A metal fabricator needs a floor-standing, six-axis arc welding robot for long frames and chassis. Its present robots can't reach the far seams, and their torch cables catch on the fixtures. The fabricator runs the robots on two shifts and pays for every repair. Wearing pieces must therefore be within reach of its own fitters while the robot stays bolted down. Axis positions must survive a power cut and routine maintenance.

The arm stands indoors among spatter, grinding dust and hot work. It takes its power from a separate cabinet and its current and gas from an existing welding source. If the control fails, the base, shoulder and elbow must still be stopped mechanically at both ends of their travel.

The maker is a machine builder that buys its castings and assembles by hand. No tool for a single piece may cost more than 20,000 dollars.

| Target or limit | Value |
|---|---|
| Yearly volume | 400 |
| Reach, base axis to wrist centre | 2 m |
| Payload at the tool flange | 4 kg |
| Mass of the arm | at most 310 kg |
| Base swing | at least ±150° |
| Speed of base, shoulder and elbow | at least 140°/s |
| Speed of the wrist axes | at least 300°/s |
| Gap that the wrist must enter, not counting the torch's neck and nozzle | 240 mm |
| Repeatability at the wire | ±0.1 mm |
| Motor supply | 200 V, 4.7 kW of motor rating in all |
| Welding duty | 350 A at 50%, 1.2 mm wire |
| Existing floor plates | four M16 on a 340 mm square |
| Works cost without cabinet | at most 12,000 dollars |

# The design

## What two metres and 4 kg ask

The shoulder stands 185 mm ahead of the base axis and the lower arm is 760 mm long. The wrist centre lies 1,040 mm along the forearm, which is offset 220 mm from the elbow. Stretched, that gives 185 + 760 + √(1,040² + 220²) = 2,008 mm.

The worst holding load is at the shoulder with the arm level. With estimated link masses it is 35 × 0.38 + 37 × 0.76 + 17 × 1.2 + 7 × 1.9 + 4 × 2.0 = 83 kg m, or 815 N m. This sum steers the material of every link beyond the shoulder.

## Keeping the cable out of the fixtures

| Choice | Alternative | Why it loses |
|---|---|---|
| Torch cable through forearm and last joint | Loop outside the arm | At a 150 mm bend radius, a loop stands 300 mm off; the gap is 240 |
| Elbow motor at the elbow | Motor at the shoulder with a parallel rod | Saves 7 kg × 9.81 × 0.76 m = 52 N m, but adds a rod and its bearings to the swept space |
| Wrist motors halfway along the forearm, with belts | J5 motor on its own axis | Reducer and 106 mm motor make the wrist about 276 mm wide |
| Feeder behind the elbow | Feeder on the floor | Saves about 25 N m at the shoulder, but pushes the wire through the whole arm |

The forearm ends in a beam on one side only. The 22 mm torch cable leaves the forearm tube, runs along the open side and enters the wrist's 36 mm bore. The wrist spans from the cover, 150 mm left of the roll axis, to the torch bracket, which sweeps 60 mm on the right: 210 mm.

## Six drives within 4.7 kW

| Axis | Motor | Ratio | Motor speed at full axis speed | Rated / peak | Need |
|---|---|---|---|---|---|
| J1 | 1,500 W | 135.7 | 165°/s: 3,732 rpm | 770 / 2,300 N m | acceleration only |
| J2 | 1,800 W | 141 | 165°/s: 3,878 rpm | 970 / 2,690 N m | 815 N m held |
| J3 | 1,000 W | 121 | 175°/s: 3,529 rpm | 410 / 1,030 N m | about 240 N m held, an estimate |
| J4 | 200 W | 103.8 | 340°/s: 5,885 rpm | 31 / 68 N m | 8.2 N m from the payload |
| J5 | 100 W | 100 | 340°/s: 5,667 rpm | 24 / 54 N m | 8.2 N m from the payload |
| J6 | 100 W | 63 | 520°/s: 5,460 rpm | 4.5 / 9 N m | holds 4 kg up to 0.11 m off its axis |

The large motors are wound for 4,000 rpm and the small ones for 6,000. The payload's 8.2 N m is 4 × 9.81 × 0.21. J5 keeps 15.8 N m for the wrist and torch themselves.

J1 to J3 use bought cycloidal reducers, whose own main bearings carry the joints. Friction under the carrier bolts must pass the peak torque:

- J2: nine M12 × 40 kN × 0.15 × 0.060 m = 3,240 N m, against 2,690.
- J3: six M10 × 28 kN × 0.15 × 0.046 m = 1,159 N m, against 1,030.

J1 is hollow, so the harness rises through its centre. J4 needs a 52 mm passage. A solid gearhead beside the passage and a spur pair serve the cost aim better than a large hollow reducer. J5 is a hollow strain-wave reducer; J6's cross shaft passes through it, and a mitre pair turns the drive down the wrist.

## Play at the wire

The J4 gears are ground as a pair, and a set screw moves the gearhead into mesh. Their remaining play is 0.009 mm at a 60.75 mm pitch radius. At the wire, 590 mm away with the wrist square, it becomes 0.09 mm. The last J6 pair is treated alike and leaves 0.02 mm. Both pinions are shrunk onto their shafts, so the keys add no play. J1's spur pair meshes at 96 mm radius, ahead of a 36.75:1 reducer. With 0.24 mm of play it would add 0.24 / 96 / 36.75 × 2,008 = 0.14 mm at full reach, and with J4's 0.09 mm overrun the 0.2 mm band. This pair is therefore ground to 0.1 mm of play, which adds 0.06 mm; it runs too fast and warm to be set as close as J4's.

## Light beyond the shoulder, stiff below it

J2's rated torque leaves 155 N m, which is only 21 kg at the elbow. The links beyond J2 are therefore aluminium, while base and turret can be iron. The tooling limit and 400 sets a year rule out dies for the large links. Sand moulds also allow the cored cable rooms and deep sections.

| Pieces | Material | Process and what it asks |
|---|---|---|
| Base | grey iron | sand cast, milled; draft and 3 mm of stock on machined faces |
| Turret | ductile iron | sand cast with two cores, milled |
| Lower arm, elbow, forearm tube, beam and its cover, wrist | A356 | sand cast, machined; walls of mostly 10 to 11 mm in lower arm and elbow |
| Sheet covers, lids, feeder bracket, valve hanger, connector and motor plates | mild steel; wrist cover 5052 aluminium | laser cut, some bent; no special tools |
| Spur gears and J6 spindle | 16MnCr5 | turned, hobbed, case-hardened; fits and the teeth of J1's pair and the last J4 and J6 pairs ground |
| Shafts, cable tube, ring nut | C45 | turned |
| Gear cover, torch mount and bracket, sensor bodies | 6061-T6 | turned or milled |
| Cable guides | PA12 | powder sintered |
| Live torch parts | brass and copper | turned; neck bent |
| Torch insulators | phenolic laminate; at the nozzle, where that would char, glass-bonded mica, which bears over 350 °C | turned |

Motors, reducers, bearings, seals, belts, feeder, valve, buffers and connectors are bought.

## Stopping a runaway

A lug under the turret meets a buffered 25 mm steel pin at ±170.4°. At peak torque the force is 2,300 / 0.164 = 14 kN. Its 38 mm lever bends the pin with 533 N m; folding an S355 pin takes 25³ / 6 × 355 = 925 N m. A faster impact bends the pin, which then comes out through a window in the base.

J2 and J3 each land on a polyurethane buffer at either end. At full speed J2 brings an estimated (106 + 41) × 2.88² / 2 = 610 J. Two ribs inside the lower arm back each place where it meets a J2 buffer.

## Cables that turn with the arm

Seven lines fill 53% of two 40 mm conduits, one past the shoulder and one past the elbow. The thick welding and J3 cables lie on the conduits' neutral axis. Thin lines slide out of slack loops in the turret and elbow. Clamps in the base and on the lower arm grip every line.

The conduits bow to about 70 mm radius. That is less than four diameters of the 18 mm welding cable, so the harness is a wearing part. The tight bow keeps the arm slim, and the clamps sit behind screwed covers, but the harness's life on two shifts stays open: the cable's maker has to give its flexing life at that radius, or the conduits need a wider bow.

In the torch, a spring seats the stem on three ball heads. A knock tilts it and opens a switch. The collar, sleeve and holder keep the welding current off the sensor.

## Assembly and repair

1. Build reducer and J1 gearing under the turret, lower it onto the base and bolt the carrier from below.
2. Add J1's motor, the J2 drive, its buffers and the lower arm.
3. Build the elbow with the J3 and J4 drives, set the J4 mesh and mount it.
4. Add forearm tube, beam, wrist, motors and belts.
5. Pull and clamp the harness, and close the covers.
6. Fit feeder and torch, zero the axes with gauge pins, and fill the gear rooms last, with their outlets open.

Slotted plates tension the belts. A harness change cuts the encoders off from the base, so with a battery there all six positions would be lost. The motors are therefore bought with encoders that count their turns without one. J1's carrier bolts lie under the base: may the buyer's fitters unbolt the robot to change that reducer?

## Check against the brief

| Target | Verdict |
|---|---|
| 400 a year | Processes suit it; capacity to be tested |
| Reach 2 m | Met: 2,008 mm |
| Payload 4 kg | Met by calculation at J2: 815 of 970 N m; link masses to be weighed |
| At most 310 kg | Not shown: 280 kg is an estimate with under a tenth to spare; the pieces have to be summed from the model and the first castings weighed |
| Swing ±150° | Met: ±170° |
| 140 and 300°/s | Met by motor speed: slowest axes 165 and 340°/s |
| 240 mm gap | Met: 210 mm |
| ±0.1 mm | Not shown: the gears of J1, J4 and J6 leave 0.06 + 0.09 + 0.02 = 0.17 mm of play in a 0.2 mm band, with the reducers' own play on top; J4 play alone is 0.09 mm. The 0.03 mm left is 3 arc seconds at J1, less than a cycloidal reducer's play. An approach to each point from one side must be worked out, then tested |
| 200 V, 4.7 kW | Met: 4,700 W |
| 350 A at 50%, 1.2 mm wire | Contact tip fits the wire; 350 × √0.5 = 247 A rms on a 260 A cable. Heating to be tested, above all at the nozzle, whose insulator is glass-bonded mica because laminate would char |
| Floor plate | Met: four 18 mm holes on 340 mm |
| Mechanical stops | Present at both ends of J1 to J3. Missed at J2's front end, where the elbow meets the floor first, and at J3's folded end; runaway to be tested once both are changed |
| Repair in place, positions kept | Stop pin and harness accessible, and the encoders keep their count while the harness is off; to be tested. Positions are not kept through a belt change: a new J6 belt parts J6 from its encoder, and a new J5 belt, which lies behind J6's, parts both axes, so they must be zeroed again with gauge pins. Missed for J1's reducer, wheel and seal |
| Spatter, dust, hot work | Not shown: the covers of base, turret, elbow and beam still need gaskets, and the polyurethane conduits a spatter-proof sleeve |
| 12,000 dollars; 20,000 a tool | Not costed; sand castings, flat sheet covers and the solid J4 gearhead serve it. Pieces, hours, patterns and core boxes have to be quoted |

Weak spots remain. A full J2 runaway forward may use all its buffer travel, and castings and reducers must be inspected after any runaway. J4 to J6 have no hard stops. Several axes moving together can reach the floor, base or turret, so the controller must be set to guard those zones, which is still to be done. With J4 turned far over, the beam cover can meet the shoulder before J3's folded buffer has given its full travel. J2's front stop, at 155° from upright, would put the elbow 760 × cos 25° − 525 = 164 mm under the floor. It must act before the elbow lands, on a buffer sized for 610 J plus the work of motor and weight, and J3's folded end must come earlier. Both angles, that buffer and its seat on the turret have yet to be worked out. The first aluminium castings need sectioning or X-rays at their heavy junctions.

## Not yet fit to swing

The model that follows lacks the new end stops, at J2's front end and J3's folded one. They hold up its release; J1's reducer waits for the buyer's answer.

design.py (build123d, millimetres) builds the pieces and their assembly, and ends with product, the parts list, where each made piece names the folder of its shop programs. Its other words: bodies: what moves as one, the first standing still; joins: how the copies of a body hold; joints: a tree, each at 0 in the pose drawn; stops: copies that meet at the end of a range; couples: gears, screws, belts and cables; springs: their two ends; cables: drawn only; order: each copy with the way it comes from, and how far; show: about six seconds of the product at work; stands: false if it is held, hung or bolted down; mounted: what a wall, door or bench holds; yearly: how many are made in a year; spec: the ratings, loads, sizes and flows of such a product; drives: what moves each axis; tools: tool points with their payload. Part 1 of 6:

FILE: design.py
"""Six-axis arc welding robot, 2 m reach, 4 kg payload, with the torch cable led through the arm."""
import functools
import math
from bisect import bisect
from itertools import accumulate
from typing import NamedTuple

from build123d import *


# ---------------------------------------------------------------- axes
SHOULDER_OUT, SHOULDER_UP = 185, 525  # J2 from J1 and from the floor
ARM_LENGTH = 760  # J2 to J3
ELBOW_OFFSET = 220  # J3 to the roll axis
FOREARM_LENGTH = 1040  # J3 to the wrist point, along the roll axis
ARM_LEAN, FOREARM_RISE, WRIST_BEND = 25, 22, 112

# Each link is drawn in a frame of its own: x forward, y to the robot's left, z up.
BASE = Rot(0, 0, -90)
SHOULDER = BASE * Pos(SHOULDER_OUT, 0, SHOULDER_UP)
ARM = SHOULDER * Rot(0, -ARM_LEAN, 0)
ARM_TOP = ARM * Pos(0, 0, ARM_LENGTH)
ELBOW = ARM_TOP * Rot(0, ARM_LEAN - FOREARM_RISE, 0)
FOREARM = ELBOW * Pos(0, 0, ELBOW_OFFSET)
WRIST = FOREARM * Pos(FOREARM_LENGTH, 0, 0) * Rot(0, WRIST_BEND, 0)

STOCK = 3  # on the machined faces of castings
DRAFT = 1.5
SLOPE = math.tan(math.radians(DRAFT))
XY = Plane.XY


# ---------------------------------------------------------------- planes, patterns and outlines
def up(z, x=0, y=0):
    return Plane((x, y, z), x_dir=(1, 0, 0), z_dir=(0, 0, 1))  # (u, v) = (x, y)


def down(z, x=0, y=0):
    return Plane((x, y, z), x_dir=(1, 0, 0), z_dir=(0, 0, -1))  # (u, v) = (x, -y)


def left(y, x=0, z=0):
    return Plane((x, y, z), x_dir=(1, 0, 0), z_dir=(0, 1, 0))  # (u, v) = (x, -z)


def right(y, x=0, z=0):
    return Plane((x, y, z), x_dir=(1, 0, 0), z_dir=(0, -1, 0))  # (u, v) = (x, z)


def front(x, y=0, z=0):
    return Plane((x, y, z), x_dir=(0, 1, 0), z_dir=(1, 0, 0))  # (u, v) = (y, z)


def rear(x, y=0, z=0):
    return Plane((x, y, z), x_dir=(0, 1, 0), z_dir=(-1, 0, 0))  # (u, v) = (y, -z)


def polar(r, angle):
    return r * math.cos(math.radians(angle)), r * math.sin(math.radians(angle))


def ring(count, d, start=0):
    """Evenly spaced spots on a circle."""
    return [polar(d / 2, start + k * 360 / count) for k in range(count)]


def groups(count, d, each, step, start=0):
    """Groups of spots on a circle, as between the crankshafts of a cycloidal reducer."""
    return [polar(d / 2, start + k * 360 / count + (i - (each - 1) / 2) * step) for k in range(count) for i in range(each)]


def four(across, high, u=0, v=0):
    return [(u + a * across / 2, v + b * high / 2) for a, b in ((-1, -1), (1, -1), (1, 1), (-1, 1))]


def oblong(across, high, r, u=0, v=0):
    """The corners (u, v, radius) of a rounded rectangle."""
    return [(*p, r) for p in four(across, high, u, v)]


def flipped(points):
    """The same spots or corners as seen from the other side."""
    return [(p[0], -p[1], *p[2:]) for p in reversed(points)]


def turned_by(points, angle, u=0, v=0):
    c, s = polar(1, angle)
    return [(u + c * p[0] - s * p[1], v + s * p[0] + c * p[1], *p[2:]) for p in points]


def inset(corners, by, least=3):
    """An anticlockwise outline with every side moved inward."""
    moved = []
    for k, (u, v, r) in enumerate(corners):
        a = (Vector(u, v) - Vector(*corners[k - 1][:2])).normalized()
        b = (Vector(*corners[(k + 1) % len(corners)][:2]) - Vector(u, v)).normalized()
        shift = Vector(-a.Y - b.Y, a.X + b.X) * (by / (1 + a.dot(b)))
        moved.append((u + shift.X, v + shift.Y, r and max(r - math.copysign(1, a.cross(b).Z) * by, least)))
    return moved


def outline(corners):
    """A face from corners (u, v) or (u, v, radius)."""
    corners = [c for k, c in enumerate(corners) if math.dist(c[:2], corners[k - 1][:2]) > 1e-6]
    points, ends, edges = [Vector(*c[:2]) for c in corners], [], []
    for k, (p, corner) in enumerate(zip(points, corners)):
        r = corner[2] if len(corner) > 2 else 0
        a, b = (points[k - 1] - p).normalized(), (points[(k + 1) % len(points)] - p).normalized()
        half = math.acos(max(-1, min(1, a.dot(b)))) / 2
        ends.append([p + a * (r / math.tan(half)), p + (a + b).normalized() * (r / math.sin(half) - r), p + b * (r / math.tan(half))] if r else [p])
    for here, following in zip(ends, ends[1:] + ends[:1]):
        if len(here) == 3:
            edges.append(Edge.make_three_point_arc(*here))
        if (following[0] - here[-1]).length > 1e-6:
            edges.append(Edge.make_line(here[-1], following[0]))
    face = Face(Wire(edges))
    return face if face.normal_at().Z > 0 else -face


def spun(profile, at=Plane.XY, arc=360):
    """A body of revolution about the z of that plane, from corners (r, z) or (r, z, radius)."""
    return Solid.revolve(at * (Plane.XZ * outline(profile)), arc, Axis(at.origin, at.z_dir))


def chamfered(*corners):
    """A turned section from corners (r, z) or (r, z, chamfer)."""
    points = []
    for k, (r, z, *size) in enumerate(corners):
        towards = [Vector(*corners[i % len(corners)][:2]) - Vector(r, z) for i in (k - 1, k + 1)]
        points += [(r + t.normalized().X * size[0], z + t.normalized().Y * size[0]) for t in towards] if size else [(r, z)]
    return points


def prism(at, corners, height, draft=0, edge=0):
    """An outline drawn up from a plane, with draft and a rounded far edge."""
    with BuildPart() as block:
        extrude(at * outline(corners), height, taper=draft)
        if edge:
            fillet(block.faces().sort_by(Axis(at.origin, at.z_dir))[-1].edges(), edge)
    return block.part


def rod(at, d, low, high):
    return Solid.make_cylinder(d / 2, high - low, at.offset(low))


def sleeve(bore, d, low, high):
    return spun([(bore / 2, low), (d / 2, low), (d / 2, high), (bore / 2, high)])


def block(x0, x1, y0, y1, z0, z1):
    return Solid.make_box(x1 - x0, y1 - y0, z1 - z0, Plane((x0, y0, z0)))


def joined(*bodies, less=()):
    """One body from several, less some others."""
    with BuildPart() as whole:
        for body in bodies:
            add(body)
        for body in less:
            add(body, mode=Mode.SUBTRACT)
    return whole.part


# ---------------------------------------------------------------- sculpted bodies
UPRIGHT = Plane((0, 0, 0), x_dir=(0, 0, 1), z_dir=(0, 1, 0))  # rows (z, x0, x1, y0, y1) of a body that is parted across y


def cross_section(x, y0, y1, z0, z1, n_top, n_low, mid, slope):
    """The outline across x: y0 to y1 wide at the parting mid, z0 to z1 high; n is 2 for an ellipse, 6 for a full section."""
    y, half, edges = (y0 + y1) / 2, (y1 - y0) / 2, []
    for high, power in ((z1 - mid, n_top), (z0 - mid, n_low)):
        lean = min(slope * abs(high), 0.6 * half)
        turns = [k * math.pi / 200 for k in range(201)]
        rise = [abs(math.sin(t)) ** (2 / power) if 0 < k < 200 else 0 for k, t in enumerate(turns)]
        fine = [Vector(x, y + (half - lean * r) * math.copysign(abs(math.cos(t)) ** (2 / power), math.cos(t)), mid + high * r) for t, r in zip(turns, rise)]
        run = [0, *accumulate((b - a).length for a, b in zip(fine, fine[1:]))]
        spots = [(bisect(run, s := run[-1] * k / 12) - 1, s) for k in range(1, 12)]
        points = [fine[0], *(fine[i] + (fine[i + 1] - fine[i]) * ((s - run[i]) / (run[i + 1] - run[i])) for i, s in spots), fine[-1]]
        ways = [Vector(0, -lean, way * high).normalized() * (run[-1] / 12) for way in (1, -1)]
        edges.append(Edge.make_spline(points, ways, parameters=list(range(13)), scale=False))
    return Wire(edges)


def even(rows, count):
    """Rows at even steps, on curves that pass through the given ones and never overshoot them."""
    steps = [b[0] - a[0] for a, b in zip(rows, rows[1:])]
    rates = [[(v - u) / h for u, v in zip(a, b)] for a, b, h in zip(rows, rows[1:], steps)]
    slopes = [rates[0], *([2 * p * q / (p + q) if p * q > 0 else 0 for p, q in zip(a, b)] for a, b in zip(rates, rates[1:])), rates[-1]]
    out = []
    for i in range(count):
        s, k = i * sum(steps) / (count - 1), 0
        while k < len(steps) - 1 and s > steps[k]:
            s, k = s - steps[k], k + 1
        t, h = s / steps[k], steps[k]
        out.append([(1 + 2 * t) * (1 - t) ** 2 * a + t * (1 - t) ** 2 * h * p + t * t * (3 - 2 * t) * b + t * t * (t - 1) * h * q for a, b, p, q in zip(rows[k], rows[k + 1], slopes[k], slopes[k + 1])])
    return out


def sculpted(rows, mid, wall=0, at=Plane.XY, count=14):
    """A smooth body along x through rows (x, y0, y1, z0, z1, n above, n below); with wall, the room inside it."""
    rows = [(x, y0 + wall, y1 - wall, z0 + wall, z1 - wall, *n) for x, y0, y1, z0, z1, *n in rows]
    return Solid.make_loft([at * cross_section(*row, mid, 1.4 * SLOPE) for row in even(rows, count)])


# ---------------------------------------------------------------- machined features
PITCH = {3: 0.5, 4: 0.7, 5: 0.8, 6: 1, 8: 1.25, 10: 1.5, 12: 1.75, 16: 2}  # ISO 261, coarse
CORE = {3: 2.5, 4: 3.3, 5: 4.2, 6: 5, 8: 6.8, 10: 8.5, 12: 10.2, 16: 14}
CLEAR = {3: 3.4, 4: 4.5, 5: 5.5, 6: 6.6, 8: 9, 10: 11, 12: 13.5, 16: 18}  # ISO 273, medium
HEAD_D = {3: 5.5, 4: 7, 5: 8.5, 6: 10, 8: 13, 10: 16, 12: 18}  # ISO 4762
CENTRE = [(0, 0)]
PLAY = 0.12  # on pilots that are too large for the boring head
MESH_PLAY = 0.4  # on the pilots of the J4 and J6 gearheads, which a set screw moves into mesh before they are tightened
ZERO_D = 4  # at zero the lower arm is upright, the forearm level and the wrist straight


class Cut(NamedTuple):
    """A machined feature. The tool comes along the plane's z, from rise above the plane to depth below it."""
    kind: str
    name: str
    at: Plane
    spots: list = CENTRE  # hole centres, or the corners of a pocket
    d: float = 0
    depth: float = 0
    rise: float = 0
    lead: float = 0  # lead-in chamfer; a seat that has one is an H7 fit
    thread: float = 0  # length of full thread
    point: float = 0.36  # height of the drill's point over its radius: 140 degrees on the mill; 0.6 is the jig's 118
    spare: float = 1  # drilled beyond the reamer


def faced(name, at):
    return Cut("face", name, at)


def levelled(name, at, d, rise=STOCK + 2):
    return Cut("seat", name, at, d=d, rise=rise)


def bored(name, at, d, depth, lead=0):
    return Cut("seat", name, at, d=d, depth=depth, lead=lead)


def pocketed(name, at, corners, depth=0, rise=0):
    return Cut("pocket", name, at, corners, depth=depth, rise=rise)


def drilled(name, at, spots, d, depth, rise=0):
    return Cut("drill", name, at, spots, d, depth, rise)


def sunk(name, at, spots, d, rise):
    """Counterbores or spot faces down to the plane."""
    return Cut("sink", name, at, spots, d, 0, rise)


def reamed(name, at, spots, d, depth):
    return Cut("ream", name, at, spots, d, depth)


def tapped(name, at, spots, d, thread):
    return Cut("tap", name, at, spots, d, thread + 2.5 * PITCH[d], thread=thread)


def zero_hole(joint, at, depth=5):
    """One of an axis's two mastering holes. At zero one gauge pin enters both (J1, J6), or a gauge with two pins side by side does (J2 to J5)."""
    return reamed(f"{joint} zero hole", at, CENTRE, ZERO_D, depth)._replace(rise=1)


def in_jig(*cuts):
    return [cut._replace(point=0.6, spare=0.5) for cut in cuts]


def swept(cut):
    """The solids that a feature takes away."""
    r, top = cut.d / 2, cut.rise + 0.01 * (cut.depth > 0)
    if cut.kind == "face":
        return [rod(cut.at, 2600, 0, 60)]
    if cut.kind == "pocket":
        return [prism(cut.at.offset(-cut.depth), cut.spots, cut.depth + top)]
    if cut.kind == "tap":
        core = CORE[cut.d] / 2
        side = [(0, -cut.depth - 0.36 * core), (core, -cut.depth), (core, -cut.thread), (r, -cut.thread), (r, top)]
    elif cut.kind == "ream":
        side = [(0, -cut.depth - cut.spare - cut.point * r), (r - 0.1, -cut.depth - cut.spare), (r - 0.1, -cut.depth), (r, -cut.depth), (r, top)]
    elif cut.lead:
        side = [(0, -cut.depth), (r, -cut.depth), (r, -cut.lead), (r + cut.lead + top, top)]
    else:
        side = [(0, -cut.depth - cut.point * r * (cut.kind == "drill")), (r, -cut.depth), (r, top)]
    tool = spun([*side, (0, top)])
    return [Location(cut.at) * Pos(u, v) * tool for u, v in cut.spots]


def machine(cuts):
    """Takes the features off the part that is being built."""
    for cut in cuts:
        add(swept(cut), mode=Mode.SUBTRACT, clean=False)


def turned(section, cuts=()):
    with BuildPart() as part:
        add(spun(section))
        machine(cuts)
    return part.part


def threads_of(cuts):
    point = lambda cut, spot, z: [round(v, 3) for v in cut.at.from_local_coords((*spot, z))]
    return [{"male": False, "d": c.d, "pitch": PITCH[c.d], "from": point(c, s, 0), "to": point(c, s, -c.thread)} for c in cuts if c.kind == "tap" for s in c.spots]


# ---------------------------------------------------------------- end stops of J2 and J3
class Buffer(NamedTuple):
    """Polyurethane on a steel foot with a stud. A flank of the lower arm lands on it, just past the end of the axis's range."""
    d: float
    high: float
    at: tuple
    lean: float  # of its axis, forward from upright

    @property
    def seat(self):
        return Plane(Pos(*self.at) * Rot(0, self.lean, 0))


BUFFER_STUD, BUFFER_STUD_LONG, BUFFER_EDGE, LUG_RIM, LUG_DEEP = 10, 16, 4, 3, 26
J3_BUFFER_LEAN = 189
J2_FRONT_BUFFER = Buffer(63, 40, (148, 94, 272), 65)
J2_REAR_BUFFER = J2_FRONT_BUFFER._replace(at=(-105, 84, 310), lean=-8)  # it stands in a recess of the hood's top
J3_FRONT_BUFFER = Buffer(50, 40, (110, 95, 120), J3_BUFFER_LEAN)  # under the elbow's head
J3_REAR_BUFFER = Buffer(50, 25, (-70, 95, 127), J3_BUFFER_LEAN)
J2_BUFFERS, J3_BUFFERS = (J2_FRONT_BUFFER, J2_REAR_BUFFER), (J3_FRONT_BUFFER, J3_REAR_BUFFER)


def make_buffer(b):
    r = BUFFER_STUD / 2
    return spun([*chamfered((0, -BUFFER_STUD_LONG), (r, -BUFFER_STUD_LONG, 1), (r, 0)), (b.d / 2, 0), (b.d / 2, b.high, BUFFER_EDGE), (0, b.high)])


def buffer_lug(b):
    """The cast seat of a buffer. It runs back to the parting, with draft."""
    r, run = b.d / 2 + LUG_RIM, b.at[1]
    draft = (run + r) * SLOPE
    with BuildPart() as lug:
        add(prism(b.seat.offset(-LUG_DEEP), [(-r - draft, -run), (r + draft, -run), (r, r, r - 1), (-r, r, r - 1)], 2 * LUG_DEEP))
        add(Location(b.seat) * Pos(0, -run) * roof(STOCK + run * SLOPE), mode=Mode.SUBTRACT)
    return lug.part


def buffer_thread(b):
    return tapped("buffer stud", b.seat, CENTRE, BUFFER_STUD, BUFFER_STUD_LONG + 3)


# ---------------------------------------------------------------- outer bodies of the castings
FOOT, FOOT_CORNER, FOOT_HIGH, BASE_PARTING = 424, 60, 30, 20
DRUM_R, BASE_HIGH = 205, 215
BOX_BACK, BOX_WIDE, BOX_TOP = -355, 262, 160  # the connector box behind the drum
LID_X, LID_LONG, LID_WIDE, LID_Z = -286, 104, 220, 162


@functools.cache
def base_skin():
    foot, top = oblong(FOOT, FOOT, FOOT_CORNER), BASE_HIGH + STOCK
    box_long = -150 - BOX_BACK + 5
    with BuildPart() as skin:
        add(prism(up(BASE_PARTING), foot, FOOT_HIGH - BASE_PARTING, 3, 7))
        add(prism(down(BASE_PARTING), foot, BASE_PARTING + STOCK, DRAFT))
        add(spun([(0, BASE_PARTING), (DRUM_R + 6, BASE_PARTING), (DRUM_R + 4.5, FOOT_HIGH + 12), (DRUM_R, top), (0, top)]))
        add(prism(up(BASE_PARTING), oblong(box_long, BOX_WIDE, 12, -150 - box_long / 2), BOX_TOP - BASE_PARTING, 1.1, 6))
        add(prism(up(BOX_TOP - 1), oblong(LID_LONG + 2, LID_WIDE + 2, 10, LID_X), LID_Z + STOCK - BOX_TOP + 1, 8))
    return skin.part


TURRET_RIM, TURRET_DECK, TURRET_FOOT, TURRET_BOSS_R = 218, 242, 162, 130
HOOD_TOP, HOOD_SIDE = 331, 174
HOOD_LOW = [(194, 0, 40), (167, 104, 50), (104, 178, 10), (-50, 178, 14), (-124, 140, 30), (-178, 40, 30), (-186, 0, 0), (-150, -3, 0), (76, -81, 0), (150, -70, 0)]
HOOD_HIGH = [(114, 0, 40), (108, 104, 50), (102, 177, 10), (-48, 177, 14), (-120, 136, 30), (-174, 40, 30), (-182, 0, 0), (-150, -2, 0), (76, -80, 0), (100, -70, 0)]
NECK = [(228, 66, 192, -84, 8, 3.5, 3.5), (270, 68, 208, -89, 8, 3.5, 4.5), (330, 70, 236, -90, 8, 3.5, 5), (400, 74, 268, -90, 8, 3.5, 5), (460, 82, 282, -88, 7, 3.5, 5), (510, 90, 284, -86, 5, 3.5, 5)]
BARREL_R, BARREL_FACE, BARREL_BACK = 118, 6, -92
EYES = [(-102, 150), (-181, 0)]
J1_MOTOR_ANGLE, J1_MOTOR_Z = 250, 252
J1_MODULE, J1_WHEEL_TEETH, J1_PINION_TEETH = 2, 96, 26
J1_MOTOR_AT = polar(J1_MODULE * (J1_WHEEL_TEETH + J1_PINION_TEETH) / 2, J1_MOTOR_ANGLE)


def roof(z, slope=SLOPE, reach=300):
    """All that lies above a ridge along x: the draft of a top face that is drawn along y."""
    return prism(front(-reach), [(-reach, z - slope * reach), (0, z), (reach, z - slope * reach), (reach, z + 60), (-reach, z + 60)], 2 * reach)


@functools.cache
def turret_skin():
    with BuildPart() as hood:
        loft([up(TURRET_DECK - 12) * outline(HOOD_LOW), up(HOOD_TOP + 2) * outline(HOOD_HIGH)], ruled=True)
        for x, y in EYES:
            add(spun([(0, TURRET_DECK - 14), (21, TURRET_DECK - 14), (19, HOOD_TOP + 2), (0, HOOD_TOP + 2)], up(0, x, y)))
        add(prism(up(TURRET_DECK - 14, *EYES[0]), [(-20.9, 1), (-25, -34), (0, -34), (0, 1)], HOOD_TOP + 16 - TURRET_DECK, 1.1))  # runs that boss into the hood
        add(roof(HOOD_TOP), mode=Mode.SUBTRACT)
    with BuildPart() as pad:  # under the J1 motor
        add(prism(up(TURRET_DECK - 14), turned_by(oblong(150, 140, 24, -9), J1_MOTOR_ANGLE, *J1_MOTOR_AT), 40))
        add(prism(up(TURRET_DECK - 14), [(-134, 1), (-124, -140), (-60, -150), (40, -140), (70, 1)], 40))
        add(roof(J1_MOTOR_Z + 8), mode=Mode.SUBTRACT)
        add(rod(up(0), 2 * DRUM_R - 6, 0, HOOD_TOP), mode=Mode.INTERSECT)
    foot = TURRET_FOOT - 2 * STOCK
    with BuildPart() as skin:
        add(spun([(0, foot), (TURRET_BOSS_R, foot), (TURRET_BOSS_R + 2, TURRET_RIM - 8, 10), (DRUM_R, TURRET_RIM, 3), (DRUM_R, TURRET_RIM + 15, 6), (170, TURRET_DECK), (0, TURRET_DECK + 8)]))
        add(prism(right(-50), oblong(98, 60, 16, J1_MOTOR_AT[0], 208), 110, 2, 10))  # round the J1 pinion
        add(prism(left(0), oblong(46, 66, 4, -STOP_X - 1, -foot - 33), 12, 3))  # the lug that meets the J1 stop
        add(prism(right(0), oblong(46, 66, 4, -STOP_X - 1, foot + 33), 12, 3))
        add(roof(-foot - 0.5).mirror(Plane.XY), mode=Mode.SUBTRACT)
        add(hood.part)
        add(buffer_lug(J2_FRONT_BUFFER))
        add(pad.part)
        add(sculpted(NECK, 0, at=UPRIGHT, count=10))
        add(spun([(0, BARREL_BACK - STOCK), (BARREL_R - 2.5, BARREL_BACK - STOCK, 6), (BARREL_R, 0), (BARREL_R - 0.5, BARREL_FACE + STOCK), (0, BARREL_FACE + STOCK)], left(0, SHOULDER_OUT, SHOULDER_UP)))
    return skin.part


ARM_PARTING, ARM_SIDE, HUB_FACE = 84, 138, 128
HUB2_R, HUB2_BACK, HUB3_R, HUB3_BACK = 117, 38, 96, 62
SHANK = [(10, -109, 106, 44, 122, 4, 4), (75, -126, 103, 42, 127, 5, 4), (130, -130, 101, 33, 140.5, 7, 4), (230, -124, 98, 15, 141, 8, 4), (420, -115, 95, 14, 141, 8, 4), (540, -109, 93, 18, 141, 8, 4), (605, -105, 92, 38, 140.5, 7, 4), (670, -98, 89, 62, 129, 5, 4), (750, -86, 86, 67, 122, 4, 4)]


def hub(r, back, z, shoulder):
    return spun([(0, back - STOCK), (r - 1.5, back - STOCK), (r, ARM_PARTING), (r - 1, HUB_FACE - 17, 20), (r - shoulder, HUB_FACE, 5), (0, HUB_FACE)], left(0, 0, z))


@functools.cache
def arm_skin():
    with BuildPart() as skin:
        add(sculpted(SHANK, ARM_PARTING, at=UPRIGHT, count=26))
        add(hub(HUB2_R, HUB2_BACK, 0, 14))
        add(hub(HUB3_R, HUB3_BACK, ARM_LENGTH, 10))
    return skin.part


HEAD_Z, HEAD_R, HEAD_BACK, HEAD_FRONT, HEAD_SIDE, NOSE = 228, 118, -96, 146, 186, 168
HEAD = [(HEAD_BACK - 5.5, 78, 12), (-44, HEAD_R, 40), (100, HEAD_R, 90), (HEAD_FRONT, 104, 14)]  # (x, distance from the head's middle, radius)
HEAD_BOX = [(-98, 153, 12), (-38, 115, 40), (70, 127, 90), (139, 146, 14), (141, 327, 14), (96, 342, 90), (-42, 342, 40), (-98, 302, 12)]  # its left side: (x, z, radius)
KNUCKLE_R, KNUCKLE_FACE, KNUCKLE_BACK = 97, 32, -40
THROAT = [(30, -88, 88, -36, 28, 4, 4), (75, -84, 96, -40, 30, 4, 3.5), (105, -74, 116, -54, 40, 3.5, 3), (135, -62, 134, -74, 70, 3, 2.6), (165, -56, 138, -84, 84, 3, 2.4)]
HAUNCH = [(24, -90, -20, -24, 22, 6, 4), (80, -92, -20, -28, 27, 6, 4), (105, -93, -20, -32, 43, 6, 4), (128, -94, -20, -36, 72, 6, 4), (160, -94, -20, -40, 84, 6, 4)]  # it ties the rear buffer's lug to the knuckle


def head(wall=0):
    """The elbow's head: round about its middle on the right, a box on the left."""
    middle = inset([(x, HEAD_Z - r, c) for x, r, c in HEAD] + [(x, HEAD_Z + r, c) for x, r, c in reversed(HEAD)], wall)
    half = [(z - HEAD_Z, x, c) for x, z, c in middle[len(HEAD):]]
    with BuildPart() as body:
        loft([right(0) * outline(middle), right(HEAD_SIDE + STOCK - 1.5 * wall) * outline(inset(HEAD_BOX, wall))], ruled=True)
        add(spun([(0, half[0][1]), *half, (0, half[-1][1])], Plane((0, 0, HEAD_Z), x_dir=(0, 0, 1), z_dir=(1, 0, 0)), 180))
    return body.part


@functools.cache
def elbow_skin():
    with BuildPart() as skin:
        add(head())
        add(spun([(0, HEAD_FRONT - 8), (95, HEAD_FRONT - 8), (90, NOSE + STOCK, 3), (0, NOSE + STOCK)], front(0, 0, ELBOW_OFFSET)))
        add(spun([(0, KNUCKLE_BACK - STOCK), (KNUCKLE_R - 1.2, KNUCKLE_BACK - STOCK, 6), (KNUCKLE_R, 0), (KNUCKLE_R - 1, KNUCKLE_FACE + STOCK), (0, KNUCKLE_FACE + STOCK)], left(0)))
        add(sculpted(THROAT, 0, at=UPRIGHT, count=8))
        add(sculpted(HAUNCH, 0, at=UPRIGHT, count=8))
        for b in J3_BUFFERS:
            add(buffer_lug(b))
    return skin.part


TUBE_START, TUBE_END, TUBE_FLANGE_R = 170, 500, 87


@functools.cache
def tube_skin():
    root, end = TUBE_START, TUBE_END
    return spun([(0, root - 9), (91, root - 9), (91, root + 12, 3), (75, root + 34, 40), (71, end - 15.5, 2), (TUBE_FLANGE_R + 2, end - 15), (TUBE_FLANGE_R + 2, end + 7), (0, end + 7)], front(0))


BEAM_IN, BEAM_FACE, BEAM_OUT, TIP_R = 92, 128, 150, 52
BEAM = [(578, -24, 22), (700, -36, 200), (850, -TIP_R, 400), (FOREARM_LENGTH + TIP_R, -TIP_R, 40), (FOREARM_LENGTH + TIP_R, TIP_R - 9, 30), (750, 114, 300), (583, 114, 26)]  # (x, z, radius)
BULB = [(TUBE_END + 10, -82, 82, -82, 82, 2, 2), (550, -81, 90, -80, 86, 2.3, 2), (590, -76, 100, -77, 91, 3, 2), (630, -58, 104, -68, 92, 3.6, 2.2), (675, -22, 106, -53, 90, 4.2, 2.5), (720, 30, 107, -42, 82, 4, 3), (775, 70, 108, -37, 66, 3.4, 3), (850, 94, 110, -30, 40, 3, 3)]


@functools.cache
def beam_skin():
    with BuildPart() as slab:
        add(prism(right(BEAM_FACE + STOCK), BEAM, BEAM_FACE + STOCK - BEAM_IN))
        add(prism(front(TUBE_END), [(BEAM_IN - 9, -200), (BEAM_IN + 200 * SLOPE, -200), (BEAM_IN, 0), (BEAM_IN + 200 * SLOPE, 200), (BEAM_IN - 9, 200)], 700), mode=Mode.SUBTRACT)
    with BuildPart() as skin:
        add(sculpted(BULB, 0, count=16))
        add(spun([(0, TUBE_END - STOCK), (TUBE_FLANGE_R, TUBE_END - STOCK), (TUBE_FLANGE_R, TUBE_END + 18, 4), (70, TUBE_END + 36), (0, TUBE_END + 36)], front(0)))
        add(prism(up(0), oblong(126, 66, 14, 643, 86), 88, 3, 8))  # over the wrist's motors
        add(slab.part)
    return skin.part


WRIST_TOP, WRIST_IN, WRIST_OUT, WRIST_R, WRIST_HALF = -46, 39, 90, 56, 44
RING_TOP, WRIST_END, FLANGE_X = 150, 190, 210


def keyhole(out):
    """The ring round J6 and the bar beside it, seen along the torch."""
    half = [(-WRIST_R, -WRIST_R, WRIST_R - 0.01), (18, -WRIST_R, 40), (40, -WRIST_HALF, 30), (out, -WRIST_HALF, 8)]
    return half + flipped(half)


@functools.cache
def wrist_skin():
    out, end = WRIST_OUT + STOCK, WRIST_END + STOCK + 1
    plan = [(WRIST_TOP, WRIST_IN - STOCK - 0.5, 3), (RING_TOP, WRIST_IN - STOCK - 0.5, 6), (RING_TOP, -WRIST_R - 4, 2), (end, -WRIST_R - 4, 2), (end, out, 2), (WRIST_TOP, out, 8)]
    bar = [(WRIST_TOP - 1, -WRIST_HALF, 22), (RING_TOP - 12, -WRIST_HALF, 10), (RING_TOP - 1, -WRIST_R - 1), (250, -WRIST_R - 1)]
    with BuildPart() as skin:
        add(prism(up(0), plan, WRIST_R + 2, DRAFT))
        mirror(about=Plane.XY)
        add(prism(front(WRIST_TOP - 1), keyhole(out + 1), 300), mode=Mode.INTERSECT)
        add(prism(right(100), bar + flipped(bar), 200), mode=Mode.INTERSECT)
    return skin.part


# ---------------------------------------------------------------- standard parts
@functools.cache
def screw(kind, d, length):
    """ISO 4762 cap screw, ISO 7380 button screw or ISO 4026 set screw."""
    key = {3: 2.5, 4: 3, 5: 4, 6: 5, 8: 6, 10: 8, 12: 10}[d] * {"ISO4762": 1, "ISO7380": 0.8, "ISO4026": 0.6}[kind]
    r, tip = d / 2, min(0.12 * d, 0.6)
    head = {"ISO4762": [(r, 0), (HEAD_D[d] / 2, 0), (HEAD_D[d] / 2, 0.9 * d), (0.45 * HEAD_D[d], d)], "ISO7380": [(r, 0), (0.95 * d, 0), (0.95 * d, 0.2 * d, 0.15 * d), (0.45 * d, 0.55 * d)], "ISO4026": [(r, 0)]}[kind]
    top = head[-1][1]
    with BuildPart() as part:
        add(spun([(0, -length), (r - tip, -length), (r, tip - length), *head, (0, top)]))
        add(prism(down(top), ring(6, key / math.cos(math.pi / 6)), (0.35 if kind == "ISO7380" else 0.5) * d), mode=Mode.SUBTRACT)
    return part.part


def inner_ring(bore, d, wide):
    """Of a ball bearing. From 20 across the balls are drawn, as a ridge on the outer ring that runs in this one's groove."""
    r, groove = bore / 2 + 0.16 * (d - bore), 0.06 * (d - bore) * (d > 20)
    return spun([(bore / 2, 0), (r, 0), (r, wide / 2 - groove), (r - groove, wide / 2), (r, wide / 2 + groove), (r, wide), (bore / 2, wide)]) if groove else sleeve(bore, 2 * r, 0, wide)


def outer_ring(bore, d, wide):
    r, rim, ridge = bore / 2 + 0.16 * (d - bore) + 0.02, d / 2 - 0.16 * (d - bore), 0.06 * (d - bore) * (d > 20)
    balls = [(r, wide / 2 + ridge), (r - ridge, wide / 2), (r, wide / 2 - ridge)] if ridge else []
    return spun([(r, 0.3), (rim, 0.3), (rim, 0), (d / 2, 0), (d / 2, wide), (rim, wide), (rim, wide - 0.3), (r, wide - 0.3), *balls])


def roller_inner_ring(bore, d, wide):
    """Of a slim crossed roller bearing. The rollers are drawn as a ridge on the outer ring that runs in this one's groove."""
    r, groove = (bore + d) / 4 - 0.5, wide / 4
    return spun([(bore / 2, 0), (r, 0), (r, wide / 2 - groove), (r - groove, wide / 2), (r, wide / 2 + groove), (r, wide), (bore / 2, wide)])


def roller_outer_ring(bore, d, wide):
    r, rim, ridge = (bore + d) / 4 - 0.48, (bore + d) / 4 + 0.5, wide / 4
    return spun([(r, 0.5), (rim, 0.5), (rim, 0), (d / 2, 0), (d / 2, wide), (rim, wide), (rim, wide - 0.5), (r, wide - 0.5), (r, wide / 2 + ridge), (r - ridge, wide / 2), (r, wide / 2 - ridge)])


def lip_seal(shaft, d, wide):
    r, lip = shaft / 2, min(1, (d - shaft) / 10)
    return spun([(r + lip, 0), (d / 2, 0), (d / 2, wide), (d / 2 - 1.5 * lip, wide), (d / 2 - 1.5 * lip, 1.8 * lip), (r + 2.6 * lip, 1.8 * lip), (r + 2.2 * lip, wide - lip), (r + 0.6 * lip, wide - lip), (r - 0.2, wide - 2 * lip), (r + lip, 2 * lip)])


def o_ring(bore, cord=2):
    return Solid.make_torus((bore + cord) / 2, cord / 2)


def dowel(d, length):
    return spun(chamfered((0, 0), (d / 2, 0, 0.4), (d / 2, length, 0.4), (0, length)))


class Diamond(NamedTuple):
    """A locating pin with a round shank, whose head is ground to two lands and four flats."""
    d: float
    shank: float
    head: float
    land: float


DIAMONDS, DIAMOND_FLANK = {pin.d: pin for pin in (Diamond(6, 7, 5.96, 1), Diamond(4, 6, 3.98, 0.8))}, 30
DIAMOND_PRESS = 0.016  # the shank is p6 in an H7 hole, so that it can't turn


def diamond_pin(d, length):
    """Its lands lie on y, and it leaves x free: a pilot or a round dowel centres, and this pin only clocks."""
    size, r, slope = DIAMONDS[d], (d + DIAMOND_PRESS) / 2, math.tan(math.radians(DIAMOND_FLANK))
    waist = (size.land + slope * math.sqrt(size.head ** 2 - size.land ** 2)) / 2
    with BuildPart() as part:
        add(spun(chamfered((0, size.shank), (size.head / 2, size.shank), (size.head / 2, length, 0.5), (0, length))))
        add(prism(XY, [(waist, 0), (0, waist / slope), (-waist, 0), (0, -waist / slope)], length), mode=Mode.INTERSECT)
        add(spun(chamfered((0, 0), (r, 0, 0.4), (r, size.shank), (0, size.shank))))
    return part.part


def make_eye_bolt():
    """DIN 580 M12."""
    return joined(spun([(0, -20), (6, -20), (6, 0), (15, 0), (15, 5), (8, 11), (0, 11)]), Solid.make_torus(21, 6, Plane.XZ.shift_origin((0, 0, 27.1))))


def plug(d, head, high):
    """A grease plug with its cap."""
    return joined(spun([(0, -d), (d / 2, -d), (d / 2, 0), (head / 2, 0), (head / 2, high, 0.3 * high), (0, high)]), less=[prism(down(high), ring(6, 0.7 * d), 0.6 * high)])


# ---------------------------------------------------------------- gears
BACKLASH = 0.06  # of the module, off each tooth
MATCHED = 0.003  # the same for the last stages of J4 and J6, ground and paired: they leave 0.09 and 0.02 of play at the wire
GROUND = 0.025  # the same for J1's pair: 0.1 of play in all, which leaves 0.06 at the wire
# The J4 and J6 pinions are shrunk on: warmed to 150 C and drawn home by their screws. They hold at least 93 and 16 N m by friction, against peaks of 33 and 4.3, so their keys carry nothing.
J4_SHRINK, J6_SHRINK = 0.03, 0.02  # each bore is ground so much under its shaft


class Gear(NamedTuple):
    module: float
    teeth: int
    low: float
    high: float
    backlash: float = BACKLASH

    @property
    def r(self):
        return self.module * (self.teeth / 2 + 1)


def half_tooth(module, teeth, r, backlash=BACKLASH):
    """Half the angle, in degrees, that a 20 degree involute tooth fills at that radius."""
    pitch, involute = module * teeth / 2, lambda a: math.tan(a) - a
    base = pitch * math.cos(math.radians(20))
    return math.degrees((math.pi / 2 - backlash) * module / (2 * pitch) + involute(math.radians(20)) - involute(math.acos(min(base / r, 1))))


def toothed(gear):
    """The prism of a spur gear, with a tooth on +x."""
    m, n = gear.module, gear.teeth
    root = m * (n / 2 - 1.25)
    foot = max(root, m * n / 2 * math.cos(math.radians(20)))
    flank, edges = [(r, half_tooth(m, n, r, gear.backlash)) for r in (foot, (foot + gear.r) / 2, gear.r)], []
    for k in range(n):
        at = lambda r, angle: (*polar(r, k * 360 / n + angle), gear.low)
        rising, falling = [at(r, -a) for r, a in flank], [at(r, a) for r, a in reversed(flank)]
        edges += [Edge.make_three_point_arc(*rising), Edge.make_three_point_arc(rising[-1], at(gear.r, 0), falling[0]), Edge.make_three_point_arc(*falling)]
        gap = [falling[-1], *([at(root, flank[0][1]), at(root, 360 / n - flank[0][1])] if foot > root + 0.01 else []), at(foot, 360 / n - flank[0][1])]
        edges += [Edge.make_line(a, b) for a, b in zip(gap, gap[1:])]
    return Solid.extrude(Face(Wire(edges)), (0, 0, gear.high - gear.low))


def tooth_gaps(gear):
    """What the hob takes from the blank."""
    return rod(XY, 2 * gear.r + 4, gear.low, gear.high).cut(toothed(gear))


def key_size(shaft):
    """DIN 6885: the key's width, and how far key and keyway stand out from the axis."""
    wide, proud = next(s for most, *s in ((10, 3, 1.2), (12, 4, 1.5), (17, 5, 2), (22, 6, 2.5), (30, 8, 3)) if shaft <= most)
    return wide, shaft / 2 + proud, shaft / 2 + proud + 0.3


def key(shaft, low, high):
    wide, out, _ = key_size(shaft)
    return block(0, out, 0.01 - wide / 2, wide / 2 - 0.01, low, high)


def keyway(shaft, low, high):
    wide, _, out = key_size(shaft)
    return block(0, out, -wide / 2, wide / 2, low, high)


# ---------------------------------------------------------------- servo motors, bought whole; z runs from the flange to the encoder
class Servo(NamedTuple):
    watts: int
    grams: int
    square: float
    flange: float
    stator: float  # where stator, brake and encoder end
    brake: float
    encoder: float
    tail: float  # across the brake
    pilot: float
    pilot_long: float
    circle: float
    bolt: int
    shaft: float
    shaft_long: float
    end_screw: int = 0

    @property
    def holes(self):
        return ring(4 if self.square > 40 else 2, self.circle, 45)

    @property
    def journal(self):
        return self.shaft + (6 if self.square > 60 else 1)

    @property
    def bearing(self):
        return self.journal, round(1.85 * self.journal), round(0.4 * self.journal)

    @property
    def seal(self):
        """The lip seal in the pilot of a motor that closes a grease chamber."""
        return self.journal, self.journal + 12, 7

    @property
    def socket(self):
        return 0.36 * self.tail, 0, self.brake + 0.36 * (self.encoder - self.brake)


J1_SERVO = Servo(1500, 9500, 130, 12, 122, 158, 190, 126, 110, 8, 145, 8, 22, 52, 6)
J2_SERVO = Servo(1800, 13500, 176, 16, 64, 96, 120, 126, 114.3, 8, 200, 12, 28, 55, 8)
J3_SERVO = Servo(1000, 7000, 130, 12, 84, 118, 146, 126, 110, 8, 145, 8, 22, 40, 6)
J4_SERVO = Servo(200, 1300, 60, 7, 58, 88, 110, 59, 50, 3, 70, 5, 14, 25)
WRIST_SERVO = Servo(100, 690, 40, 6, 58, 88, 106, 39, 30, 2.5, 46, 4, 8, 32)


def octagon(across, corner):
    """A square with its corners cut to that distance from the middle."""
    a = across / 2
    b = corner * math.sqrt(2) - a
    return [(*p, across / 30) for turn in range(0, 360, 90) for p in turned_by([(a, -b), (a, b)], turn)]


def servo_cuts(s):
    return [tapped("flange", down(0), flipped(s.holes), s.bolt, s.flange + 1)._replace(depth=s.flange + 2)] if s.square == 40 else [drilled("flange", down(0), s.holes, CLEAR[s.bolt], s.flange)]


def servo_shaft_cuts(s):
    return [tapped("shaft end", down(-s.shaft_long), CENTRE, s.end_screw, 2.8 * s.end_screw)] if s.end_screw else []


def servo_frame(s):
    """Flange, pilot, stator and end shields."""
    bore, d, wide = s.bearing
    with BuildPart() as frame:
        add(prism(XY, octagon(s.square, s.circle / 2 + 1.1 * s.bolt), s.flange))
        add(prism(up(s.flange), octagon(s.square - 1, s.circle / 2 - HEAD_D[s.bolt] / 2 - 1 if s.square > 40 else 24), s.stator - s.flange))
        add(spun(chamfered((0, -s.pilot_long), (s.pilot / 2 - 0.015, -s.pilot_long, 0.5), (s.pilot / 2 - 0.015, 0), (0, 0))))
        if s.end_screw:  # O-ring groove, and the shaft seal's seat
            add(sleeve(int(s.pilot - 3), s.pilot + 1, -5.9, -3.1), mode=Mode.SUBTRACT)
            add(rod(XY, s.seal[1], -s.pilot_long, s.seal[2] - s.pilot_long), mode=Mode.SUBTRACT)
        gap = s.square / 4 + 0.5
        add(spun([(0, -9), (bore / 2 + 0.5, -9), (bore / 2 + 0.5, 1), (d / 2, 1), (d / 2, 1 + wide), (gap, 1 + wide), (gap, s.stator - wide), (d / 2, s.stator - wide), (d / 2, s.stator), (0, s.stator)]), mode=Mode.SUBTRACT)
        machine(servo_cuts(s))
    return frame.part

def servo_rotor(s):
    """Shaft, magnets, brake disc and code disc."""
    bore, _, wide = s.bearing
    r, j, core, disc = s.shaft / 2 - 0.01, bore / 2 - 0.02, s.square / 4, (s.stator + s.brake) / 2
    shoulder = {J1_SERVO: -23, J4_SERVO: -3}.get(s, -s.pilot_long - 1)
    with BuildPart() as rotor:
        add(spun([(0, -s.shaft_long), (r - 0.5, -s.shaft_long), (r, 0.5 - s.shaft_long), (r, shoulder), (j, shoulder), (j, 1.2 + wide), (core, 1.2 + wide), (core, s.stator - wide - 0.2), (j, s.stator - wide - 0.2), (j, disc - 8), (0.33 * s.tail, disc - 8), (0.33 * s.tail, disc - 5), (j / 2, disc - 5), (j / 2, s.brake + 4), (0.2 * s.tail, s.brake + 4), (0.2 * s.tail, s.brake + 5.5), (0, s.brake + 5.5)]))
        if s.square > 40:
            add(key(s.shaft, 2 - s.shaft_long, shoulder - 2))
        else:  # a flat for the pulley's set screw
            add(block(r - 0.5, r + 1, -r, r, -s.shaft_long, -6), mode=Mode.SUBTRACT)
        machine(servo_shaft_cuts(s))
    return rotor.part


def servo_bearing(s):
    bore, d, wide = s.bearing
    return sleeve(bore, d, 0, wide)


def servo_brake(s):
    """Spring-applied brake: plates, coil and housing, with the keyed socket for power, brake and encoder."""
    disc, (x, _, z), wide = (s.stator + s.brake) / 2, s.socket, 0.14 * s.tail
    with BuildPart() as brake:
        add(prism(up(s.stator), octagon(s.tail, 0.51 * s.tail if s.square != 176 else 0.6 * s.tail), s.brake - s.stator))
        add(block(0.3 * s.tail, 0.48 * s.tail, -wide - 1.5, wide + 1.5, s.brake, 2 * z - s.brake))
        add(block(x, s.tail, -wide, wide, s.brake + 1.5, 2 * z - s.brake - 1.5), mode=Mode.SUBTRACT)
        add(block(x, 0.48 * s.tail, wide - 1, wide, z - 1, z + 1))
        add(spun([(0, s.stator), (s.journal / 2 + 1, s.stator), (s.journal / 2 + 1, disc - 8.2), (0.35 * s.tail, disc - 8.2), (0.35 * s.tail, disc - 4.8), (s.journal / 4 + 1, disc - 4.8), (s.journal / 4 + 1, s.brake), (0, s.brake)]), mode=Mode.SUBTRACT)
    return brake.part


def servo_encoder(s):
    """The encoder's cap, with its reading board inside."""
    r = 0.29 * s.tail
    return spun([(r - 2, s.brake), (r, s.brake), (r, s.encoder, 0.15 * r), (0, s.encoder), (0, s.encoder - 2), (r - 2, s.encoder - 2), (r - 2, s.brake + 8.5), (0.1 * r, s.brake + 8.5), (0.1 * r, s.brake + 7), (r - 2, s.brake + 7)])


# ---------------------------------------------------------------- cycloidal reducers, bought whole; z runs from the output face to the input
class Cycloidal(NamedTuple):
    ratio: float
    grams: int
    d: float
    pilot: float
    output: float
    flange: tuple
    long: float
    bore: float
    crank_r: float
    input_r: float
    case_holes: list
    case_bolt: int
    carrier_holes: list
    carrier_bolt: int

    @property
    def cranks(self):
        return ring(3, 2 * self.crank_r, 60)

    @property
    def case_pin(self):
        return [(-math.hypot(*self.case_holes[0]), 0)]

    @property
    def carrier_pin(self):
        return [(-math.hypot(*self.carrier_holes[0]), 0)]

    @property
    def head_face(self):
        return self.flange[0] + (self.case_bolt + 1) * (self.bore < 60)


J1_REDUCER = Cycloidal(36.75, 18000, 250, 200, 170, (28, 50), 64, 73, 62, 43, ring(14, 233, 180 / 14), 10, groups(3, 124, 3, 24), 12)
J2_REDUCER = Cycloidal(141, 17400, 230, 182, 160, (20, 50), 66, 30, 44, 11, ring(16, 210, 11.25), 8, groups(3, 120, 3, 24), 12)
J3_REDUCER = Cycloidal(121, 9300, 190, 144, 128, (14, 42), 56, 24, 35, 9, ring(16, 170, 11.25), 8, groups(3, 92, 2, 30), 10)
RACE = 10  # the main bearings' section
PIN_D, PIN_SUNK, PIN_LONG = 6, 8, 12  # a diamond pin in the casting clocks each case and each carrier


def carrier_cuts(c):
    return [tapped("output bolts", down(0), c.carrier_holes, c.carrier_bolt, 18)._replace(depth=19)]


def reducer_case(c):
    """The ring of pins with its bolt flange."""
    inner, r = c.output / 2 + 1, c.pilot / 2 - 0.02
    with BuildPart() as case:
        add(spun(chamfered((inner, 6), (r, 6, 1), (r, c.flange[0]), (c.d / 2, c.flange[0], 1), (c.d / 2, c.flange[1], 1), (r, c.flange[1]), (r, c.long - 2, 0.5), (inner, c.long - 2))))
        add(sleeve(c.pilot - 3, c.pilot + 1, c.flange[1] + 3.6, c.flange[1] + 6.4), mode=Mode.SUBTRACT)  # O-ring groove
        machine([drilled("bolts", down(c.flange[0]), c.case_holes, CLEAR[c.case_bolt], c.flange[1] - c.flange[0])])
        add(rod(down(c.flange[1], *c.case_pin[0]), PIN_D, 0, PIN_LONG - PIN_SUNK + 1), mode=Mode.SUBTRACT)
        if c.head_face > c.flange[0]:
            machine([sunk("counterbores", down(c.head_face), c.case_holes, HEAD_D[c.case_bolt] + 1, c.head_face - c.flange[0] + 1)])
    return case.part


def reducer_carrier(c):
    """Output flange and hold flange, with three posts through the discs."""
    r, race = c.output / 2 - 0.02, c.output / 2 + 1 - RACE
    with BuildPart() as carrier:
        add(spun(chamfered((c.bore / 2, 0), (r, 0, 0.5), (r, 12), (race, 12), (race, 12 + RACE), (c.bore / 2, 12 + RACE))))
        add(sleeve(c.bore, 2 * race, c.long - 2 - RACE, c.long))
        for x, y in ring(3, 2 * c.crank_r):
            add(rod(up(0, x, y), 22, 12, c.long - 4))
        for x, y in c.cranks:
            add(rod(up(0, x, y), 14.1, 10, c.long), mode=Mode.SUBTRACT)
        if c.bore > 60:  # the seat of the input sleeve
            add(rod(XY, 80.1, c.long - 10, c.long), mode=Mode.SUBTRACT)
        add(rod(up(0, *c.carrier_pin[0]), PIN_D, 0, PIN_LONG - PIN_SUNK + 1), mode=Mode.SUBTRACT)
        machine(carrier_cuts(c))
    return carrier.part


def reducer_bearing(c):
    """One of the two angular contact bearings that carry the joint."""
    return sleeve(c.output + 2 - 2 * RACE, c.output + 1.9, 0, RACE)


def reducer_disc(c):
    """A cycloid disc; its lobes and its throw are left out."""
    with BuildPart() as disc:
        add(sleeve(c.bore + 4, c.output + 1.6, 0, (c.long - 15 - 2 * RACE) / 2))
        with Locations(*c.cranks):
            Hole(7.05)
        with Locations(*ring(3, 2 * c.crank_r)):
            Hole(12.5)
    return disc.part


def reducer_crank(c):
    """A crankshaft with its spur gear."""
    return joined(rod(XY, 14, 10, c.long + 14), rod(XY, 2 * (c.crank_r - c.input_r) - 1, c.long + 2, c.long + 12))


def reducer_input(c, s, shaft_end):
    """The input gear, bored and keyed for the motor's shaft, which ends at shaft_end."""
    hub, end = s.shaft / 2 + 8, shaft_end + s.shaft_long - s.pilot_long - 4
    body = spun(chamfered((CLEAR[s.end_screw] / 2, c.long), (c.input_r, c.long, 0.5), (c.input_r, c.long + 15), (hub, c.long + 15, 1), (hub, end, 1), (s.shaft / 2, end, 0.5), (s.shaft / 2, shaft_end), (CLEAR[s.end_screw] / 2, shaft_end)))
    return joined(body, less=[keyway(s.shaft, shaft_end, end)])


# ---------------------------------------------------------------- the lines of the harness
class Strand(NamedTuple):
    """A line of the harness, and where it lies."""
    d: float
    in_base: tuple  # (y, z) in the base's clamp
    angle: float  # round the middle of the conduits, from the left
    on_arm: tuple = (0, 0)  # ahead and to the left in the arm's clamp

    @property
    def lay(self):
        """How far to the left of the conduits' middle, and how far ahead of it."""
        return polar((BUNDLE_D - self.d) / 2, self.angle)


# The two thickest lines lie on the axis about which the conduits bend, and keep their length; the thin ones slide, out of slack loops in the turret's hood and in the elbow.
BUNDLE_D, CONDUIT_BORE = 37, 40  # the lines fill 53% of the bore
STRANDS = {"welding": Strand(18, (52, 80), 180, (-6, -2)), "gas": Strand(8, (40, 52), 247, (-23, -7)), "feeder": Strand(7, (2, 64), 281, (-32, 0)), "J4": Strand(9, (-30, 66), 317, (-22, 6)),
           "J3": Strand(13, (-59, 83), 11, (12, 4)), "J5": Strand(9, (-45, 83), 65, (27, 6)), "J6": Strand(9, (-33, 83), 107, (24, -7))}
TURRET_LEADS = {"J1": Strand(14, (-61, 66), 276), "J2": Strand(14, (-44, 66), 324)}  # their angles are round the axis of J1
GRIP = 0.3  # clamps and glands are so much narrower than each line


# ---------------------------------------------------------------- base
ANCHORS = four(340, 340)  # M16 floor anchors
FLOOR_DOWELS = [(-194, 126), (194, 126)]  # two pins in the floor plate put the robot back in its place
DECK_UNDER, DECK_TOP, J1_SEAT, J1_BOLT_FACE = 90, 110, 112, 88
DECK_RING, DECK_RIBS, RIB_THICK, RIB_LOW = (80, 94), (45, 135, 225, 315), 14, 62  # a ring under the carrier's edge, and ribs of its depth out to the drum: 3 kN m ask 36 MPa of the deck and 52 of the ribs
BASE_WALL, BASE_BORE_R = 11, 196
CABLE_TUBE_D = 70
J1_ZERO = polar((DRUM_R + BASE_BORE_R) / 2, -40)
DRAINS = [(0, -150), (0, 150), (-150, 0)]  # they also hold the casting on the mill
# The turret's lug meets the J1 stop's buffer at 170.4 degrees. The pin bears the motor's peak torque (530 N m of bending, 925 to fold it); a runaway of 500 J bends it by 31 degrees, with 29 kN, and it is then renewed.
# It is a slip fit, held by a set screw from outside: with the stop cover off it is lifted out of its socket and taken out through the window, while the robot stays bolted down.
STOP_X, STOP_SEAT, STOP_D, STOP_SUNK, STOP_HIGH, BUFFER_D = 164, 130, 25, 33, 44, 31
STOP_GROOVE_D, STOP_GROOVE = 23, (-28, -19)  # for that screw
STOP_SCREW = front(DRUM_R + 3, 0, STOP_SEAT + sum(STOP_GROOVE) / 2)
STOP_COVER_X, STOP_COVER_Z, STOP_COVER_WIDE, STOP_COVER_HIGH, STOP_COVER_THICK = 198, 186, 104, 58, 3
STOP_COVER_EDGE, STOP_COVER_SCREWS = oblong(STOP_COVER_WIDE, STOP_COVER_HIGH, 4), [(-45.5, 0), (45.5, 0)]
STOP_WINDOW, STOP_SILL = 76, 162
BOX_SEAT = BASE_PARTING + BASE_WALL + 3  # four bosses on the rear box's floor, under the lid, carry the harness clamp and the earth bar
CLAMP_X, CLAMP_HIGH, CLAMP_SCREWS = -262, 62, [(0, -75), (0, 75)]  # it keeps the twist of J1 off the connectors
EARTH_BAR_AT, EARTH_BAR_THICK, EARTH_BAR_SCREWS = (-292, 16), 5, [(0, -48), (0, 48)]  # its two bosses are machined and left bare
# The earth bar has one screw for each conductor; its section in mm2.
EARTH_CORES = {"J1": 2.5, "supply": 2.5, "J2": 2.5, "J4": 0.5, "J3": 2, "J5": 0.5, "J6": 0.5, "plate": 2.5}
EARTH_POINTS = {name: (0, 10 * k - 35) for k, name in enumerate(EARTH_CORES)}
EARTH_BAR_CUTS = [tapped("earth screws", up(EARTH_BAR_THICK), list(EARTH_POINTS.values()), 4, EARTH_BAR_THICK + 2), drilled("screw holes", up(EARTH_BAR_THICK), EARTH_BAR_SCREWS, CLEAR[5], EARTH_BAR_THICK)]
BOX_BOSSES = turned_by(CLAMP_SCREWS, 0, CLAMP_X) + turned_by(EARTH_BAR_SCREWS, 0, *EARTH_BAR_AT)
SQUEEZED, J1_O_RING = 1.5, 100  # the height left to a 2 mm O-ring
J1_OUTLET = down(J1_BOLT_FACE, *polar(46, -60))  # spent grease leaves under the reducer, inside that O-ring, by a hose to the connector plate
PLATE_Z, PLATE_WIDE, PLATE_HIGH = 88, 236, 122  # connector plate
PLATE_EDGE, LID_EDGE = oblong(PLATE_WIDE, PLATE_HIGH, 8), oblong(LID_LONG - 2, LID_WIDE - 2, 8)
PLATE_SCREWS = [(u, v) for u in (-108, -36, 36, 108) for v in (-53, 53)]
PLATE_WINDOW, LID_WINDOW = oblong(196, 88, 14), oblong(LID_LONG - 28, LID_WIDE - 40, 12)
LID_SCREWS = four(LID_LONG - 16, LID_WIDE - 16)
SHEET = 2  # covers and lids
PLATE_THICK, TERMINAL_D = 4, 24


class Receptacle(NamedTuple):
    at: tuple
    flange: float
    holes: float
    thread: float
    body: float


POWER, SIGNAL = Receptacle((-62, 0), 57, 44.5, 50.8, 46), Receptacle((2, 0), 63.5, 49.2, 57.2, 52)  # MS3102, shells 32 and 36: neither takes the other's plug
WELD_TERMINAL, GAS_INLET, EARTH, GREASE_DRAIN = (58, -2), (58, 30), (86, 22), (-62, 37)
PLATE_HOLES = [("screw holes", PLATE_SCREWS, CLEAR[5]), ("power connector hole", [POWER.at], POWER.body + 1), ("signal connector hole", [SIGNAL.at], SIGNAL.body + 1),
               ("welding terminal hole", [WELD_TERMINAL], TERMINAL_D + 0.5), ("gas inlet hole", [GAS_INLET], 10.5)]
PLATE_JIG = [
    tapped("connector screws", up(PLATE_THICK), [p for c in (POWER, SIGNAL) for p in four(c.holes, c.holes, *c.at)], 4, PLATE_THICK + 2),
    tapped("earth screw", down(0), flipped([EARTH]), 4, PLATE_THICK + 2),
    tapped("grease drain", up(PLATE_THICK), [GREASE_DRAIN], 10, PLATE_THICK + 3),
]
CABLE_TUBE = chamfered((31, -4, 1), (37.5, -4, 0.5), (37.5, 0), (35.04, 0), (35.04, 21), (34.95, 22), (34.95, 156, 1), (31, 156, 1))  # pressed into the deck
STOP_PIN_R = STOP_D / 2 - 0.025
STOP_PIN = chamfered((0, -STOP_SUNK), (STOP_PIN_R, -STOP_SUNK, 1), (STOP_PIN_R, STOP_GROOVE[0]), *((STOP_GROOVE_D / 2, z) for z in STOP_GROOVE), (STOP_PIN_R, STOP_GROOVE[1]), (STOP_PIN_R, STOP_HIGH, 1), (0, STOP_HIGH))
